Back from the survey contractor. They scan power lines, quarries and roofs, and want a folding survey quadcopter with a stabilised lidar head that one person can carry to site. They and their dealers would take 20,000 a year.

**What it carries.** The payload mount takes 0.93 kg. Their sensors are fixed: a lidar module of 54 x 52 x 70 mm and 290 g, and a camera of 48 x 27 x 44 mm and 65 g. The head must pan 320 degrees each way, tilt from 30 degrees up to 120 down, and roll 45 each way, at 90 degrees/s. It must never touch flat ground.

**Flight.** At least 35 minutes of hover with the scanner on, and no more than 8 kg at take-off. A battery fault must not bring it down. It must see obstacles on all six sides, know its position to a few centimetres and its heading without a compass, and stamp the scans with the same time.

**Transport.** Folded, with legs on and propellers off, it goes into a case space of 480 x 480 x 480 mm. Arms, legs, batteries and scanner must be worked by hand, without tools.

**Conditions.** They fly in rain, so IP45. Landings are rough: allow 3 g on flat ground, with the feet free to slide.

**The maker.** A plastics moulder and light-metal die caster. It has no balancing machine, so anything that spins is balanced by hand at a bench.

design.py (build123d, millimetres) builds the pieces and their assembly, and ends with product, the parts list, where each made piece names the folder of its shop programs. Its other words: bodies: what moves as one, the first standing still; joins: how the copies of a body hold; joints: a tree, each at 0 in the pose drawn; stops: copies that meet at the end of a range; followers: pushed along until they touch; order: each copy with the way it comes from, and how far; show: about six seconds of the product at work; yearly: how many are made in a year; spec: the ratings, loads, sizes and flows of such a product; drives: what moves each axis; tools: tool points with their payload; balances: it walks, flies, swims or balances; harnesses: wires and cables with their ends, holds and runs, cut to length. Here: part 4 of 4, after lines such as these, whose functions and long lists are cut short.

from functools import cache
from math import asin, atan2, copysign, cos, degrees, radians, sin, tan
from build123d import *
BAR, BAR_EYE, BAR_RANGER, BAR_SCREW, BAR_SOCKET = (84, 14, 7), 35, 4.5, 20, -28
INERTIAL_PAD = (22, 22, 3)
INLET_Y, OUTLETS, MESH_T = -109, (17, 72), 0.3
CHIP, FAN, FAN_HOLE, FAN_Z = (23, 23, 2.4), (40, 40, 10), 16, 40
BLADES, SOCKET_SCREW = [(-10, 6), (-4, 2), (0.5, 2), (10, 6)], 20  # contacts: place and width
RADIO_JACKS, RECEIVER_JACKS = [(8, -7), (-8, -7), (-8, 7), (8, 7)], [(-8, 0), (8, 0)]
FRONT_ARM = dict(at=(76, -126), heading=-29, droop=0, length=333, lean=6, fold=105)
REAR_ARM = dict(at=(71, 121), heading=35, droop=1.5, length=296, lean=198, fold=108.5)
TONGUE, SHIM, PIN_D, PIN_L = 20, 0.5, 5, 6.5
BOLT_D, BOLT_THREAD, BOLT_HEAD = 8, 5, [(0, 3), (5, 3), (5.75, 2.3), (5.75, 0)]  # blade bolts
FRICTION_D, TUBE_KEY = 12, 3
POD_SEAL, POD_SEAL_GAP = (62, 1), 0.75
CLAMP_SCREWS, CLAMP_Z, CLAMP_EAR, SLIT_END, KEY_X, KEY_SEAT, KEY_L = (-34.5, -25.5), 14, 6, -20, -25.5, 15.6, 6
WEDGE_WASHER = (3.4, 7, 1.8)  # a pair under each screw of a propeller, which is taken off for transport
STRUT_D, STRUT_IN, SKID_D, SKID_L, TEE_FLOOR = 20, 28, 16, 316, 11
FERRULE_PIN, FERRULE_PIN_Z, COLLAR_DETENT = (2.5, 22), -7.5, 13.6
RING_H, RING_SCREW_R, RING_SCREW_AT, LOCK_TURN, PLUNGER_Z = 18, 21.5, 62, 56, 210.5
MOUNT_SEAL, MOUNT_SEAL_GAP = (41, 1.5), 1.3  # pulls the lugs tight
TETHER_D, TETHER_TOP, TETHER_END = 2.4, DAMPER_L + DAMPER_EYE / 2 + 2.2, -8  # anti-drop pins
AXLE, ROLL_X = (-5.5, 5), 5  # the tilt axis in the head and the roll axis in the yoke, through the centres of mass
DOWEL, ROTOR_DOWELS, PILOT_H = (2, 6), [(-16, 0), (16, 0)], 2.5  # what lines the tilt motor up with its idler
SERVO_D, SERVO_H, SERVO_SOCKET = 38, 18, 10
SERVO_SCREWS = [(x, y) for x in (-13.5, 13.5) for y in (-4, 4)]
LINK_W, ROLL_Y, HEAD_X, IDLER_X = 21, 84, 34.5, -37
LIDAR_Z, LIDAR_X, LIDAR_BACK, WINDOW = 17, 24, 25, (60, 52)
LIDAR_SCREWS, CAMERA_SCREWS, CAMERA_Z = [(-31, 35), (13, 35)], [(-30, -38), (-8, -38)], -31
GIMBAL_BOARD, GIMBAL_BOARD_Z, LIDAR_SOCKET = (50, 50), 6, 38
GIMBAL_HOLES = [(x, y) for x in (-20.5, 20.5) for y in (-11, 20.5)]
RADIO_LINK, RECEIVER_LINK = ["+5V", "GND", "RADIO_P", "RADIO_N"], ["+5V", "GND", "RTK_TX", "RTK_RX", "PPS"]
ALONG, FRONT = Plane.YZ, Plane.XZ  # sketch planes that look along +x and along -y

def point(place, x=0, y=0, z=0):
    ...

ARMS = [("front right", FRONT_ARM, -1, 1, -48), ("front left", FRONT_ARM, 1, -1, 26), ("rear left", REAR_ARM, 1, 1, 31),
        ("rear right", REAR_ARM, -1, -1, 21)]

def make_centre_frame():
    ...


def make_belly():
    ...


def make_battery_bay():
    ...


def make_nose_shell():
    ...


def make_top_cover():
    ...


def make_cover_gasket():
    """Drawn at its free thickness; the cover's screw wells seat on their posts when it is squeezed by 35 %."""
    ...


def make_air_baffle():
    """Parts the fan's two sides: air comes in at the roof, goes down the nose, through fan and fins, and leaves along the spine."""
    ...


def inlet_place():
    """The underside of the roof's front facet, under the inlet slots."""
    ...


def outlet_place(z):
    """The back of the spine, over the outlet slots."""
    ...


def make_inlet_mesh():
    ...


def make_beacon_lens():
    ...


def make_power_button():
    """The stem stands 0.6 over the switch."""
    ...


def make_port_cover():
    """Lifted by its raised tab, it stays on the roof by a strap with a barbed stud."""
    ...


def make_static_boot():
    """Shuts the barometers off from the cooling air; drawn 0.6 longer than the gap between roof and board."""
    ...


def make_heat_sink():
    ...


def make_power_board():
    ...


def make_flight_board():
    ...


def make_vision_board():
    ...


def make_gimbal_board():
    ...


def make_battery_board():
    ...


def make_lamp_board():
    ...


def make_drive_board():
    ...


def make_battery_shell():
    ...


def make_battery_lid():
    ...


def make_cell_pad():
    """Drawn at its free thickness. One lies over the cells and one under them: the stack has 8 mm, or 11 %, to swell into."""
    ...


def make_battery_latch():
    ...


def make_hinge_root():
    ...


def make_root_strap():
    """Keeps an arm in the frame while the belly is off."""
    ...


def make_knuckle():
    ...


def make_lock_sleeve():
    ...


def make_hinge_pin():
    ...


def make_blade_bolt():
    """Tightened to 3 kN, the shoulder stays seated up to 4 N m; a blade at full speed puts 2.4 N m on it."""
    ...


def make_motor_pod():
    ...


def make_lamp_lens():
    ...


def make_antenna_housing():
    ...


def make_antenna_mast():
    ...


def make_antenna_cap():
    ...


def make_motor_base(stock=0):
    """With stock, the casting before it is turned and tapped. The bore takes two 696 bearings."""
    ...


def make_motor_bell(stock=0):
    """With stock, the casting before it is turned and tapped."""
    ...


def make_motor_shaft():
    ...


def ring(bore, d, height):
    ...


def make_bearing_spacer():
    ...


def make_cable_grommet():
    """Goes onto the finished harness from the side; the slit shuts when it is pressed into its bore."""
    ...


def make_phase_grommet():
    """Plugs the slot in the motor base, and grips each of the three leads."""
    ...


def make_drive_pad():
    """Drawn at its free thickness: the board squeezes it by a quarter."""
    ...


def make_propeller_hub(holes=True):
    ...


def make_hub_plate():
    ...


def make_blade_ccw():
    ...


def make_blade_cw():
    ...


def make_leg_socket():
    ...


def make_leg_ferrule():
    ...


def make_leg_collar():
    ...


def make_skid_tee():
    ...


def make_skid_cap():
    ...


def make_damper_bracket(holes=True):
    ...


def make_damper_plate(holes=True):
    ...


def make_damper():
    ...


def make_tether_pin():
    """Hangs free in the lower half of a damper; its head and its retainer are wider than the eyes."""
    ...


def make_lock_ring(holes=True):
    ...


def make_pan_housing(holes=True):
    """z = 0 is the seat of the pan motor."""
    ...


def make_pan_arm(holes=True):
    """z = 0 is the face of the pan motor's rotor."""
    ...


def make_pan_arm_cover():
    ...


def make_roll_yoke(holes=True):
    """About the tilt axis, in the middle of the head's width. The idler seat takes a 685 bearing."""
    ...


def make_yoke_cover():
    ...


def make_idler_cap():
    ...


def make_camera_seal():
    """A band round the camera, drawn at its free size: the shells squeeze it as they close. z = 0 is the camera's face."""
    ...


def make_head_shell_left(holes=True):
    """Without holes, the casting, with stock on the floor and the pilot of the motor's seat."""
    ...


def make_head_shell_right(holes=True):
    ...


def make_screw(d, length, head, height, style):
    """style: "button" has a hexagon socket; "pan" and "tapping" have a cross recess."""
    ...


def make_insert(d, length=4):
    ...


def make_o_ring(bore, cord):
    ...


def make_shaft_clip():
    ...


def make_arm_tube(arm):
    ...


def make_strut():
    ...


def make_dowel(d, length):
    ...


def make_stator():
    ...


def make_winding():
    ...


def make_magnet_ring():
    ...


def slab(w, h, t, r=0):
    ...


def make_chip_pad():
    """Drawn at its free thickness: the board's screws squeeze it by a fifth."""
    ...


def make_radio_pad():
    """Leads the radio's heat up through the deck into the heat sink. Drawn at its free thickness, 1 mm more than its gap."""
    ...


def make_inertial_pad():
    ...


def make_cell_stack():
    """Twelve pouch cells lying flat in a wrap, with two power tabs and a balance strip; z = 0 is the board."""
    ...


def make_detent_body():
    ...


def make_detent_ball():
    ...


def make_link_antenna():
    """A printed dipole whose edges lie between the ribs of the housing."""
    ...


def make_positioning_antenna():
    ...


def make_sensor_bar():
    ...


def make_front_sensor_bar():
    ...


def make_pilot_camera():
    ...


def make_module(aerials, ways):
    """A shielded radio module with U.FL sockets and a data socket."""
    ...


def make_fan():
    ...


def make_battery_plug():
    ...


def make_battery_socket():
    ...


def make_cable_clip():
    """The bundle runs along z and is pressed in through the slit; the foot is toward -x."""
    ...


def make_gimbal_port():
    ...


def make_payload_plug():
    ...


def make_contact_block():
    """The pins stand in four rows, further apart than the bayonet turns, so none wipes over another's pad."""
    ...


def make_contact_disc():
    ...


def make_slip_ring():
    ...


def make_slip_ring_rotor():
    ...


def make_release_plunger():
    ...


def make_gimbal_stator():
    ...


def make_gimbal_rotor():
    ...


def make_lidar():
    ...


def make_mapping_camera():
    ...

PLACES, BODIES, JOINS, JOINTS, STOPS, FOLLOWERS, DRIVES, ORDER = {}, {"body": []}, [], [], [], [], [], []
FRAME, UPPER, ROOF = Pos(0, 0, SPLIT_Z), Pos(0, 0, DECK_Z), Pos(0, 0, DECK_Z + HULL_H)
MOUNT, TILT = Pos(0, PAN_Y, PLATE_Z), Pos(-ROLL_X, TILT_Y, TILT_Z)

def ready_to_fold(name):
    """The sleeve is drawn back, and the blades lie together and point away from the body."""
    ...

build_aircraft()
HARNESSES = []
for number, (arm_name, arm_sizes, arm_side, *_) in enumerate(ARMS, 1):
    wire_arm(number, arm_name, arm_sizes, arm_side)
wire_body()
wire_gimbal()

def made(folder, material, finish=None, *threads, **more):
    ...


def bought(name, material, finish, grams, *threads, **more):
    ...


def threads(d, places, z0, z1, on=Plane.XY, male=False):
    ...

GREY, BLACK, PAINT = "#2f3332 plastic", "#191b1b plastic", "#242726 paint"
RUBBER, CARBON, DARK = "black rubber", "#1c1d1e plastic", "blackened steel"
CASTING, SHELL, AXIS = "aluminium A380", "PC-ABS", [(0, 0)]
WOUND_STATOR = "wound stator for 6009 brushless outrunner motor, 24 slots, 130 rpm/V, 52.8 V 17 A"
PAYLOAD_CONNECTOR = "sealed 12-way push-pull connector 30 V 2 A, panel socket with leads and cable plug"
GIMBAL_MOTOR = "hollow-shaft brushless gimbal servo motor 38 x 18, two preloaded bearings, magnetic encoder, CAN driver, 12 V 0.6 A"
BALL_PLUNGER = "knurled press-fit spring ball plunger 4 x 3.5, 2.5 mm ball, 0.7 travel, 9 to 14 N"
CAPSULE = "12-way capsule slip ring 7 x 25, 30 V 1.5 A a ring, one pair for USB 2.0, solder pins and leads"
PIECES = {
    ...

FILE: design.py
    "Damper plate": made("damper_plate", CASTING, PAINT),
    "Damper": made("damper", "silicone", RUBBER),
    "Lock ring": made("lock_ring", CASTING, PAINT),
    "Pan housing": made("pan_housing", CASTING, PAINT),
    "Pan arm": made("pan_arm", CASTING, PAINT),
    "Pan arm cover": made("pan_arm_cover", SHELL, BLACK),
    "Roll yoke": made("roll_yoke", CASTING, PAINT),
    "Yoke cover": made("yoke_cover", SHELL, BLACK),
    "Idler cap": made("idler_cap", SHELL, GREY),
    "Head shell left": made("head_shell_left", CASTING, PAINT),
    "Head shell right": made("head_shell_right", CASTING, PAINT, threads(3, [AXLE], IDLER_X, 3 - HEAD_X, ALONG)),
    "Camera seal": made("camera_seal", "silicone", RUBBER),
    "Gimbal board": made("gimbal_board", "FR4"),
    "Front arm tube": bought("roll-wrapped carbon fibre tube 22 x 19 x 276, notched and drilled", "carbon fibre", CARBON, 41),
    "Rear arm tube": bought("roll-wrapped carbon fibre tube 22 x 19 x 239, notched and drilled", "carbon fibre", CARBON, 36),
    "Strut": bought("roll-wrapped carbon fibre tube 20 x 17 x 255, notched and drilled", "carbon fibre", CARBON, 34),
    "Skid": bought("roll-wrapped carbon fibre tube 16 x 14 x 316", "carbon fibre", CARBON, 23),
    "Stator": bought(WOUND_STATOR, "steel", "#8a9a4a paint", 88),
    "Winding": bought(WOUND_STATOR, "copper", "copper", 46),
    "Magnet ring": bought("rotor ring for 6009 brushless outrunner motor, 28 magnets in a steel yoke", "steel", PAINT, 48),
    "Motor bearing outer ring": {"bought": "BEARING 696"},
    "Motor bearing inner ring": {"bought": "BEARING 696"},
    "Idler bearing outer ring": {"bought": "BEARING 685"},
    "Idler bearing inner ring": {"bought": "BEARING 685"},
    "Preload washer": bought("bearing preload wave washer 6.1 x 8.8, free height 1.2, 15 N at 0.6", "stainless steel",
                             "stainless steel", 0.1),
    "Shaft clip": {"bought": "DIN6799 5"},
    # Wave washers and disc springs are drawn flat, at their fitted height
    "Wave washer": bought("light wave spring washer 5.3 x 10 x 0.25, free height 1.3, 80 N at 0.6", "stainless steel",
                          "stainless steel", 0.1),
    "Blade spring": bought("light wave spring washer 8.2 x 14 x 0.3, free height 1.5, 60 N at 0.6", "stainless steel",
                           "stainless steel", 0.2),
    "Blade washer": bought("nylon thrust washer 8.2 x 14 x 1", "nylon", "white plastic", 0.1),
    "Wedge washer": bought("pair of wedge-locking washers for M3, 3.4 x 7 x 1.8, zinc flake coated", "steel", "#8e9294 paint", 0.4),
    "Friction washer": bought("fibre friction washer 5.1 x 12 x 0.5", "plastic", "#8a4a32 plastic", 0.1),
    "Disc spring": bought("disc spring DIN 2093 A 10, 5.2 x 10 x 0.5, free height 0.75, 270 N at 0.6", "stainless steel",
                          "stainless steel", 0.2),
    "Detent body": bought(BALL_PLUNGER, "stainless steel", "stainless steel", 0.25),
    "Detent ball": bought(BALL_PLUNGER, "stainless steel", "stainless steel", 0.06),
    "Leg O-ring": {"bought": "ORING 20x1.5"},
    "Pod O-ring": {"bought": "ORING 62x1"},
    "Mount O-ring": {"bought": "ORING 41x1.5"},
    "Ferrule pin": {"bought": "ISO2338 2.5x22"},
    "Dowel": {"bought": "ISO2338 2x6"},
    "Link antenna": bought("printed dipole antenna 2.4 / 5.8 GHz with coaxial lead", "FR4", "#1d5c36 plastic", 2),
    "Positioning antenna": bought("helical RTK GNSS antenna with a 2.4 / 5.8 GHz element and two coaxial leads", "plastic",
                                  "#c98a3c plastic", 18),
    "Sensor bar": bought("stereo camera module with infrared ranger, 70 mm baseline, 5 V 1 W", "plastic", "#0b0d12 plastic", 14,
                         threads(2, [(-BAR_SCREW, 0), (BAR_SCREW, 0)], 0, -5)),
    "Front sensor bar": bought("stereo camera module with infrared ranger, 100 mm baseline, 5 V 1 W", "plastic", "#0b0d12 plastic", 26),
    "Pilot camera": bought("145 degree camera module, 5 V 1 W", "plastic", "#0b0d12 plastic", 12),
    "Radio module": bought("2.4 / 5.8 GHz video link module, four U.FL sockets, 5 V 4 W", "steel", "tin", 12),
    "Positioning receiver": bought("dual-antenna RTK GNSS receiver module, 5 V 0.6 W", "steel", "tin", 9),
    "Inertial module": bought("dual inertial measurement unit in a weighted case, 5 V 0.5 W", "aluminium", "aluminium", 20),
    "Vision processor": bought("vision processor with memory, BGA 23 x 23, 6 W", "plastic", "black plastic", 3),
    "Chip pad": bought("thermal pad 23 x 23 x 1.25, 5 W/mK", "thermal silicone", "#8fa3b8 rubber", 1.6),
    "Radio pad": bought("soft thermal pad 22 x 13 x 7, 6 W/mK", "thermal silicone", "#8fa3b8 rubber", 6),
    "Drive pad": bought("soft thermal pad 12 x 28 x 2, 5 W/mK", "thermal silicone", "#8fa3b8 rubber", 1.5),
    "Fan": bought("fan 40 x 40 x 10, 12 V 1 W, IP55", "plastic", "black plastic", 14),
    "Cell stack": bought("12S lithium polymer cell stack 46.2 V 5935 mAh with heater film and thermistor", "lithium polymer",
                         "aluminium", 1220),
    "Battery plug": bought("blade battery receptacle, 2 power and 2 signal contacts, 60 V 40 A", "plastic", "black plastic", 6),
    "Battery socket": bought("blade battery connector, panel mount, 2 power and 2 signal contacts, 60 V 40 A", "plastic", "black plastic",
                             14, threads(2.5, [(0, -SOCKET_SCREW), (0, SOCKET_SCREW)], 0, -5)),
    "Cable clip": bought("self-adhesive cable clip for 2 to 3 mm", "nylon", "white plastic", 0.1),
    "Gimbal port": bought(PAYLOAD_CONNECTOR, "plastic", "black plastic", 2),
    "Payload plug": bought(PAYLOAD_CONNECTOR, "plastic", "black plastic", 1),
    "Inlet mesh": bought("self-adhesive water-repellent vent mesh 61 x 15", "fabric", BLACK, 0.1),
    "Outlet mesh": bought("self-adhesive water-repellent vent mesh 17 x 27", "fabric", BLACK, 0.1),
    "Static membrane": bought("self-adhesive ePTFE vent membrane, 10 round", "fabric", BLACK, 0.1),
    "Static boot": bought("closed-cell EPDM sponge tube 15 x 12 x 19", "rubber", RUBBER, 0.5),
    "Contact block": bought("12-way spring contact connector 30 V 3 A with lead", "plastic", "black plastic", 7),
    "Contact disc": bought("12-way contact pad connector 30 V 3 A with leads", "plastic", "black plastic", 3),
    "Slip ring": bought(CAPSULE, "plastic", "black plastic", 2),
    "Slip ring rotor": bought(CAPSULE, "plastic", "black plastic", 1),
    "Anti-drop pin": bought("anti-drop pin for a gimbal damper, 2.4 x 32, head 10", "nylon", BLACK, 0.3),
    "Pin retainer": bought("push-on retaining washer for a 2.4 mm pin, 10 outside", "stainless steel", DARK, 0.2),
    "Release plunger": bought("spring index plunger M4 with chamfered 2 mm pin", "stainless steel", DARK, 2,
                              threads(4, AXIS, 0, -4.6, male=True)),
    "Gimbal stator": bought(GIMBAL_MOTOR, "aluminium", PAINT, 34, threads(2.5, SERVO_SCREWS, 0, 5.2)),
    "Gimbal rotor": bought(GIMBAL_MOTOR, "aluminium", PAINT, 22, threads(2.5, SERVO_SCREWS, SERVO_H, SERVO_H - 4.6)),
    "Lidar": bought("class 1 lidar scanner module, 70.4 x 77.2 degrees, USB 2.0, PPS input, 12 V 10 W", "aluminium", "#101414 paint", 290,
                    *(threads(2.5, LIDAR_SCREWS, s * LIDAR_X, s * (LIDAR_X - 7), ALONG) for s in (-1, 1)),
                    threads(2, [(x, GIMBAL_BOARD_Z + z) for x, z in GIMBAL_HOLES], -LIDAR_BACK, 6 - LIDAR_BACK, FRONT)),
    "Mapping camera": bought("20 megapixel 1 inch camera module, USB 2.0, 5 V 3 W", "aluminium", "#3a3e3c paint", 65,
                             *(threads(2.5, CAMERA_SCREWS, s * LIDAR_X, s * (LIDAR_X - 7), ALONG) for s in (-1, 1))),
    "Lidar window": bought("905 nm coated glass window 60 x 52 x 1", "glass", "#14c4c4 paint", 8),
    "Insert M3": {"bought": "INSERT M3x4"},
    "Insert M3 long": {"bought": "INSERT M3x5.7"},
    "Insert M2.5": {"bought": "INSERT M2.5x4"},
    "Screw M2x6": {"bought": "ISO7045 M2x6", "finish": DARK},
    **{f"Screw {size}": {"bought": f"ISO7380 {size}", "finish": DARK}
       for size in ("M2.5x6", "M2.5x8", "M2.5x16", "M3x8", "M3x12", "M3x20")},
    "Tapping screw 2.2": {"bought": "TAPPING 2.2x6.5", "finish": DARK},
    "Tapping screw 2.2 medium": {"bought": "TAPPING 2.2x9.5", "finish": DARK},
    "Tapping screw 2.2 long": {"bought": "TAPPING 2.2x13", "finish": DARK},
    "Key screw": bought("pan head thread-forming screw for plastics 2.2 x 6, blunt end", "steel", DARK, 0.3,
                        [{"male": True, "d": 2.2, "pitch": -0.98, "from": [0, 0, 0], "to": [0, 0, -KEY_L]}]),
    "Tapping screw 2.9": {"bought": "TAPPING 2.9x9.5", "finish": DARK},
}


def copies(piece, part):
    return [place * part for place in PLACES[piece]]


if __name__ == "__main__":
    assembly = Compound(children=[
        *copies("Centre frame", make_centre_frame()),  # Centre frame
        *copies("Belly", make_belly()),  # Belly
        *copies("Battery bay", make_battery_bay()),  # Battery bay
        *copies("Nose shell", make_nose_shell()),  # Nose shell
        *copies("Top cover", make_top_cover()),  # Top cover
        *copies("Beacon lens", make_beacon_lens()),  # Beacon lens
        *copies("Power button", make_power_button()),  # Power button
        *copies("Port cover", make_port_cover()),  # Port cover
        *copies("Heat sink", make_heat_sink()),  # Heat sink
        *copies("Chip pad", make_chip_pad()),  # Chip pad
        *copies("Radio pad", make_radio_pad()),  # Radio pad
        *copies("Inertial pad", make_inertial_pad()),  # Inertial pad
        *copies("Air baffle", make_air_baffle()),  # Air baffle
        *copies("Cover gasket", make_cover_gasket()),  # Cover gasket
        *copies("Root strap", make_root_strap()),  # Root strap
        *copies("Phase grommet", make_phase_grommet()),  # Phase grommet
        *copies("Power board", make_power_board()),  # Power board
        *copies("Flight board", make_flight_board()),  # Flight board
        *copies("Vision board", make_vision_board()),  # Vision board
        *copies("Battery shell", make_battery_shell()),  # Battery shell
        *copies("Battery lid", make_battery_lid()),  # Battery lid
        *copies("Cell pad", make_cell_pad()),  # Cell pad
        *copies("Battery board", make_battery_board()),  # Battery board
        *copies("Battery latch", make_battery_latch()),  # Battery latch
        *copies("Hinge root", make_hinge_root()),  # Hinge root
        *copies("Knuckle", make_knuckle()),  # Knuckle
        *copies("Lock sleeve", make_lock_sleeve()),  # Lock sleeve
        *copies("Cable grommet", make_cable_grommet()),  # Cable grommet
        *copies("Hinge pin", make_hinge_pin()),  # Hinge pin
        *copies("Motor pod", make_motor_pod()),  # Motor pod
        *copies("Front lamp lens", make_lamp_lens()),  # Front lamp lens
        *copies("Rear lamp lens", make_lamp_lens()),  # Rear lamp lens
        *copies("Lamp board", make_lamp_board()),  # Lamp board
        *copies("Antenna housing", make_antenna_housing()),  # Antenna housing
        *copies("Antenna mast", make_antenna_mast()),  # Antenna mast
        *copies("Antenna cap", make_antenna_cap()),  # Antenna cap
        *copies("Motor base", make_motor_base()),  # Motor base
        *copies("Motor bell", make_motor_bell()),  # Motor bell
        *copies("Motor shaft", make_motor_shaft()),  # Motor shaft
        *copies("Bearing spacer", make_bearing_spacer()),  # Bearing spacer
        *copies("Drive pad", make_drive_pad()),  # Drive pad
        *copies("Drive board", make_drive_board()),  # Drive board
        *copies("Propeller hub", make_propeller_hub()),  # Propeller hub
        *copies("Hub plate", make_hub_plate()),  # Hub plate
        *copies("Blade bolt", make_blade_bolt()),  # Blade bolt
        *copies("Blade CCW", make_blade_ccw()),  # Blade CCW
        *copies("Blade CW", make_blade_cw()),  # Blade CW
        *copies("Leg socket", make_leg_socket()),  # Leg socket
        *copies("Leg ferrule", make_leg_ferrule()),  # Leg ferrule
        *copies("Leg collar", make_leg_collar()),  # Leg collar
        *copies("Skid tee", make_skid_tee()),  # Skid tee
        *copies("Skid cap", make_skid_cap()),  # Skid cap
        *copies("Damper bracket", make_damper_bracket()),  # Damper bracket
        *copies("Damper plate", make_damper_plate()),  # Damper plate
        *copies("Damper", make_damper()),  # Damper
        *copies("Lock ring", make_lock_ring()),  # Lock ring
        *copies("Pan housing", make_pan_housing()),  # Pan housing
        *copies("Pan arm", make_pan_arm()),  # Pan arm
        *copies("Pan arm cover", make_pan_arm_cover()),  # Pan arm cover
        *copies("Roll yoke", make_roll_yoke()),  # Roll yoke
        *copies("Yoke cover", make_yoke_cover()),  # Yoke cover

        *copies("Idler cap", make_idler_cap()),  # Idler cap
        *copies("Head shell left", make_head_shell_left()),  # Head shell left
        *copies("Head shell right", make_head_shell_right()),  # Head shell right
        *copies("Camera seal", make_camera_seal()),  # Camera seal
        *copies("Gimbal board", make_gimbal_board()),  # Gimbal board
        *copies("Front arm tube", make_arm_tube(FRONT_ARM)),  # Front arm tube
        *copies("Rear arm tube", make_arm_tube(REAR_ARM)),  # Rear arm tube
        *copies("Strut", make_strut()),  # Strut
        *copies("Skid", ring(SKID_D - 2, SKID_D, SKID_L)),  # Skid
        *copies("Motor bearing outer ring", ring(9.4, 15, 5)),  # Motor bearing outer ring
        *copies("Motor bearing inner ring", ring(6, 8.9, 5)),  # Motor bearing inner ring
        *copies("Idler bearing outer ring", ring(7.4, 11, 5)),  # Idler bearing outer ring
        *copies("Idler bearing inner ring", ring(5, 6.9, 5)),  # Idler bearing inner ring
        *copies("Preload washer", ring(6.1, 8.8, 0.5)),  # Preload washer
        *copies("Wave washer", ring(5.3, 10, 0.5)),  # Wave washer
        *copies("Blade spring", ring(BOLT_D + 0.2, 14, 0.5)),  # Blade spring
        *copies("Blade washer", ring(BOLT_D + 0.2, 14, 1)),  # Blade washer
        *copies("Friction washer", ring(5.1, FRICTION_D, SHIM)),  # Friction washer
        *copies("Disc spring", ring(5.2, 10, 0.5)),  # Disc spring
        *copies("Detent body", make_detent_body()),  # Detent body
        *copies("Detent ball", make_detent_ball()),  # Detent ball
        *copies("Leg O-ring", make_o_ring(20, 1.5)),  # Leg O-ring
        *copies("Pod O-ring", make_o_ring(*POD_SEAL)),  # Pod O-ring
        *copies("Mount O-ring", make_o_ring(*MOUNT_SEAL)),  # Mount O-ring
        *copies("Ferrule pin", make_dowel(*FERRULE_PIN)),  # Ferrule pin
        *copies("Dowel", make_dowel(*DOWEL)),  # Dowel
        *copies("Radio module", make_module(RADIO_JACKS, len(RADIO_LINK))),  # Radio module
        *copies("Positioning receiver", make_module(RECEIVER_JACKS, len(RECEIVER_LINK))),  # Positioning receiver
        *copies("Inertial module", slab(*INERTIAL_PAD[:2], 11, 2)),  # Inertial module
        *copies("Vision processor", slab(*CHIP)),  # Vision processor
        *copies("Lidar window", slab(*WINDOW, 1, 3)),  # Lidar window
        *copies("Stator", make_stator()),  # Stator
        *copies("Winding", make_winding()),  # Winding
        *copies("Magnet ring", make_magnet_ring()),  # Magnet ring
        *copies("Shaft clip", make_shaft_clip()),  # Shaft clip
        *copies("Link antenna", make_link_antenna()),  # Link antenna
        *copies("Positioning antenna", make_positioning_antenna()),  # Positioning antenna
        *copies("Sensor bar", make_sensor_bar()),  # Sensor bar
        *copies("Front sensor bar", make_front_sensor_bar()),  # Front sensor bar
        *copies("Pilot camera", make_pilot_camera()),  # Pilot camera
        *copies("Fan", make_fan()),  # Fan
        *copies("Cell stack", make_cell_stack()),  # Cell stack
        *copies("Battery plug", make_battery_plug()),  # Battery plug
        *copies("Battery socket", make_battery_socket()),  # Battery socket
        *copies("Cable clip", make_cable_clip()),  # Cable clip
        *copies("Gimbal port", make_gimbal_port()),  # Gimbal port
        *copies("Payload plug", make_payload_plug()),  # Payload plug
        *copies("Inlet mesh", make_inlet_mesh()),  # Inlet mesh
        *copies("Outlet mesh", slab(17, 27, MESH_T, 1)),  # Outlet mesh
        *copies("Static membrane", slab(10, 10, MESH_T, 5)),  # Static membrane
        *copies("Static boot", make_static_boot()),  # Static boot
        *copies("Contact block", make_contact_block()),  # Contact block
        *copies("Contact disc", make_contact_disc()),  # Contact disc
        *copies("Slip ring", make_slip_ring()),  # Slip ring
        *copies("Slip ring rotor", make_slip_ring_rotor()),  # Slip ring rotor
        *copies("Anti-drop pin", make_tether_pin()),  # Anti-drop pin
        *copies("Pin retainer", ring(TETHER_D - 0.05, 10, 1)),  # Pin retainer
        *copies("Release plunger", make_release_plunger()),  # Release plunger
        *copies("Gimbal stator", make_gimbal_stator()),  # Gimbal stator
        *copies("Gimbal rotor", make_gimbal_rotor()),  # Gimbal rotor
        *copies("Lidar", make_lidar()),  # Lidar
        *copies("Mapping camera", make_mapping_camera()),  # Mapping camera
        *copies("Insert M3", make_insert(3)),  # Insert M3
        *copies("Insert M3 long", make_insert(3, 5.7)),  # Insert M3 long
        *copies("Insert M2.5", make_insert(2.5)),  # Insert M2.5
        *copies("Screw M2x6", make_screw(2, 6, 4, 1.6, "pan")),  # Screw M2x6
        *copies("Screw M2.5x6", make_screw(2.5, 6, 4.7, 1.4, "button")),  # Screw M2.5x6
        *copies("Screw M2.5x8", make_screw(2.5, 8, 4.7, 1.4, "button")),  # Screw M2.5x8
        *copies("Screw M2.5x16", make_screw(2.5, 16, 4.7, 1.4, "button")),  # Screw M2.5x16
        *copies("Screw M3x8", make_screw(3, 8, 5.7, 1.65, "button")),  # Screw M3x8
        *copies("Screw M3x12", make_screw(3, 12, 5.7, 1.65, "button")),  # Screw M3x12
        *copies("Wedge washer", ring(*WEDGE_WASHER)),  # Wedge washer
        *copies("Screw M3x20", make_screw(3, 20, 5.7, 1.65, "button")),  # Screw M3x20
        *copies("Tapping screw 2.2", make_screw(2.2, 6.5, 4.2, 1.8, "tapping")),  # Tapping screw 2.2
        *copies("Tapping screw 2.2 medium", make_screw(2.2, 9.5, 4.2, 1.8, "tapping")),  # Tapping screw 2.2 medium
        *copies("Tapping screw 2.2 long", make_screw(2.2, 13, 4.2, 1.8, "tapping")),  # Tapping screw 2.2 long
        *copies("Key screw", make_screw(2.2, KEY_L, 4, 1.5, "pan")),  # Key screw
        *copies("Tapping screw 2.9", make_screw(2.9, 9.5, 5.5, 2.4, "tapping")),  # Tapping screw 2.9
    ])


def rotors(turns):
    return {f"{name} rotor": hand * 360 * turns for name, _, _, hand, _ in ARMS}


def stowing(kind):
    return {name: value for arm, *_ in ARMS for name, value in ready_to_fold(arm).items() if kind in name}


def parked(turns):
    return {rotor: angle + stowing("rotor")[rotor] for rotor, angle in rotors(turns).items()}


def folded(pair):
    return {f"{name} fold": arm["fold"] for name, arm, *_ in ARMS if arm is pair}


product = {
    "name": "Folding survey quadcopter with lidar gimbal",
    "yearly": 20000,
    "pieces": PIECES,
    "bodies": BODIES,
    "joins": JOINS,
    "joints": JOINTS,
    "stops": STOPS,
    "followers": FOLLOWERS,
    "drives": DRIVES,
    "tools": [{"on": "Lock ring-1", "at": point(MOUNT, 0, 0, -RING_H), "payload_kg": 0.93}],
    "balances": True,  # it flies
    "harnesses": HARNESSES,
    "order": ORDER,
    "show": [
        {"move": {**rotors(2), "pan": 60, "tilt": -35, "roll": 15}, "seconds": 1.1, "steady": True, "light": True},
        {"move": {**rotors(4), "pan": 0, "tilt": -90, "roll": 0}, "seconds": 1.1, "steady": True},
        {"move": {**rotors(6), "pan": -60, "tilt": -35, "roll": -15}, "seconds": 1.1, "steady": True},
        {"move": {**rotors(8), "pan": 0, "tilt": 0, "roll": 0}, "seconds": 1.1, "steady": True},
        {"move": stowing("lock.turn") | parked(8), "seconds": 0.3},
        {"move": stowing("lock.slide") | stowing("blade"), "seconds": 0.4},
        {"move": folded(REAR_ARM), "seconds": 0.8},
        {"move": folded(FRONT_ARM), "seconds": 0.8},
    ],
    # IP45: lapped seams and lenses are bedded in sealant; the roof has a gasket, each pod an O-ring, the gimbal's camera a seal,
    # and every vent a mesh
    # 6.3 kg with both packs, and the 0.93 kg lidar; the heater films only warm cold cells
    "spec": {"size": [None, None, 430], "grams": 7230, "volts": 46.2, "watts": 750, "ip": 45,
             "hot": {"Cell stack-1": 45, "Cell stack-2": 45},
             "flows": [{"of": "air", "in": point(ROOF * inlet_place(), 0, 0, 2),
                        "out": point(UPPER * outlet_place(OUTLETS[0]), 0, 0, -4)}]},
}
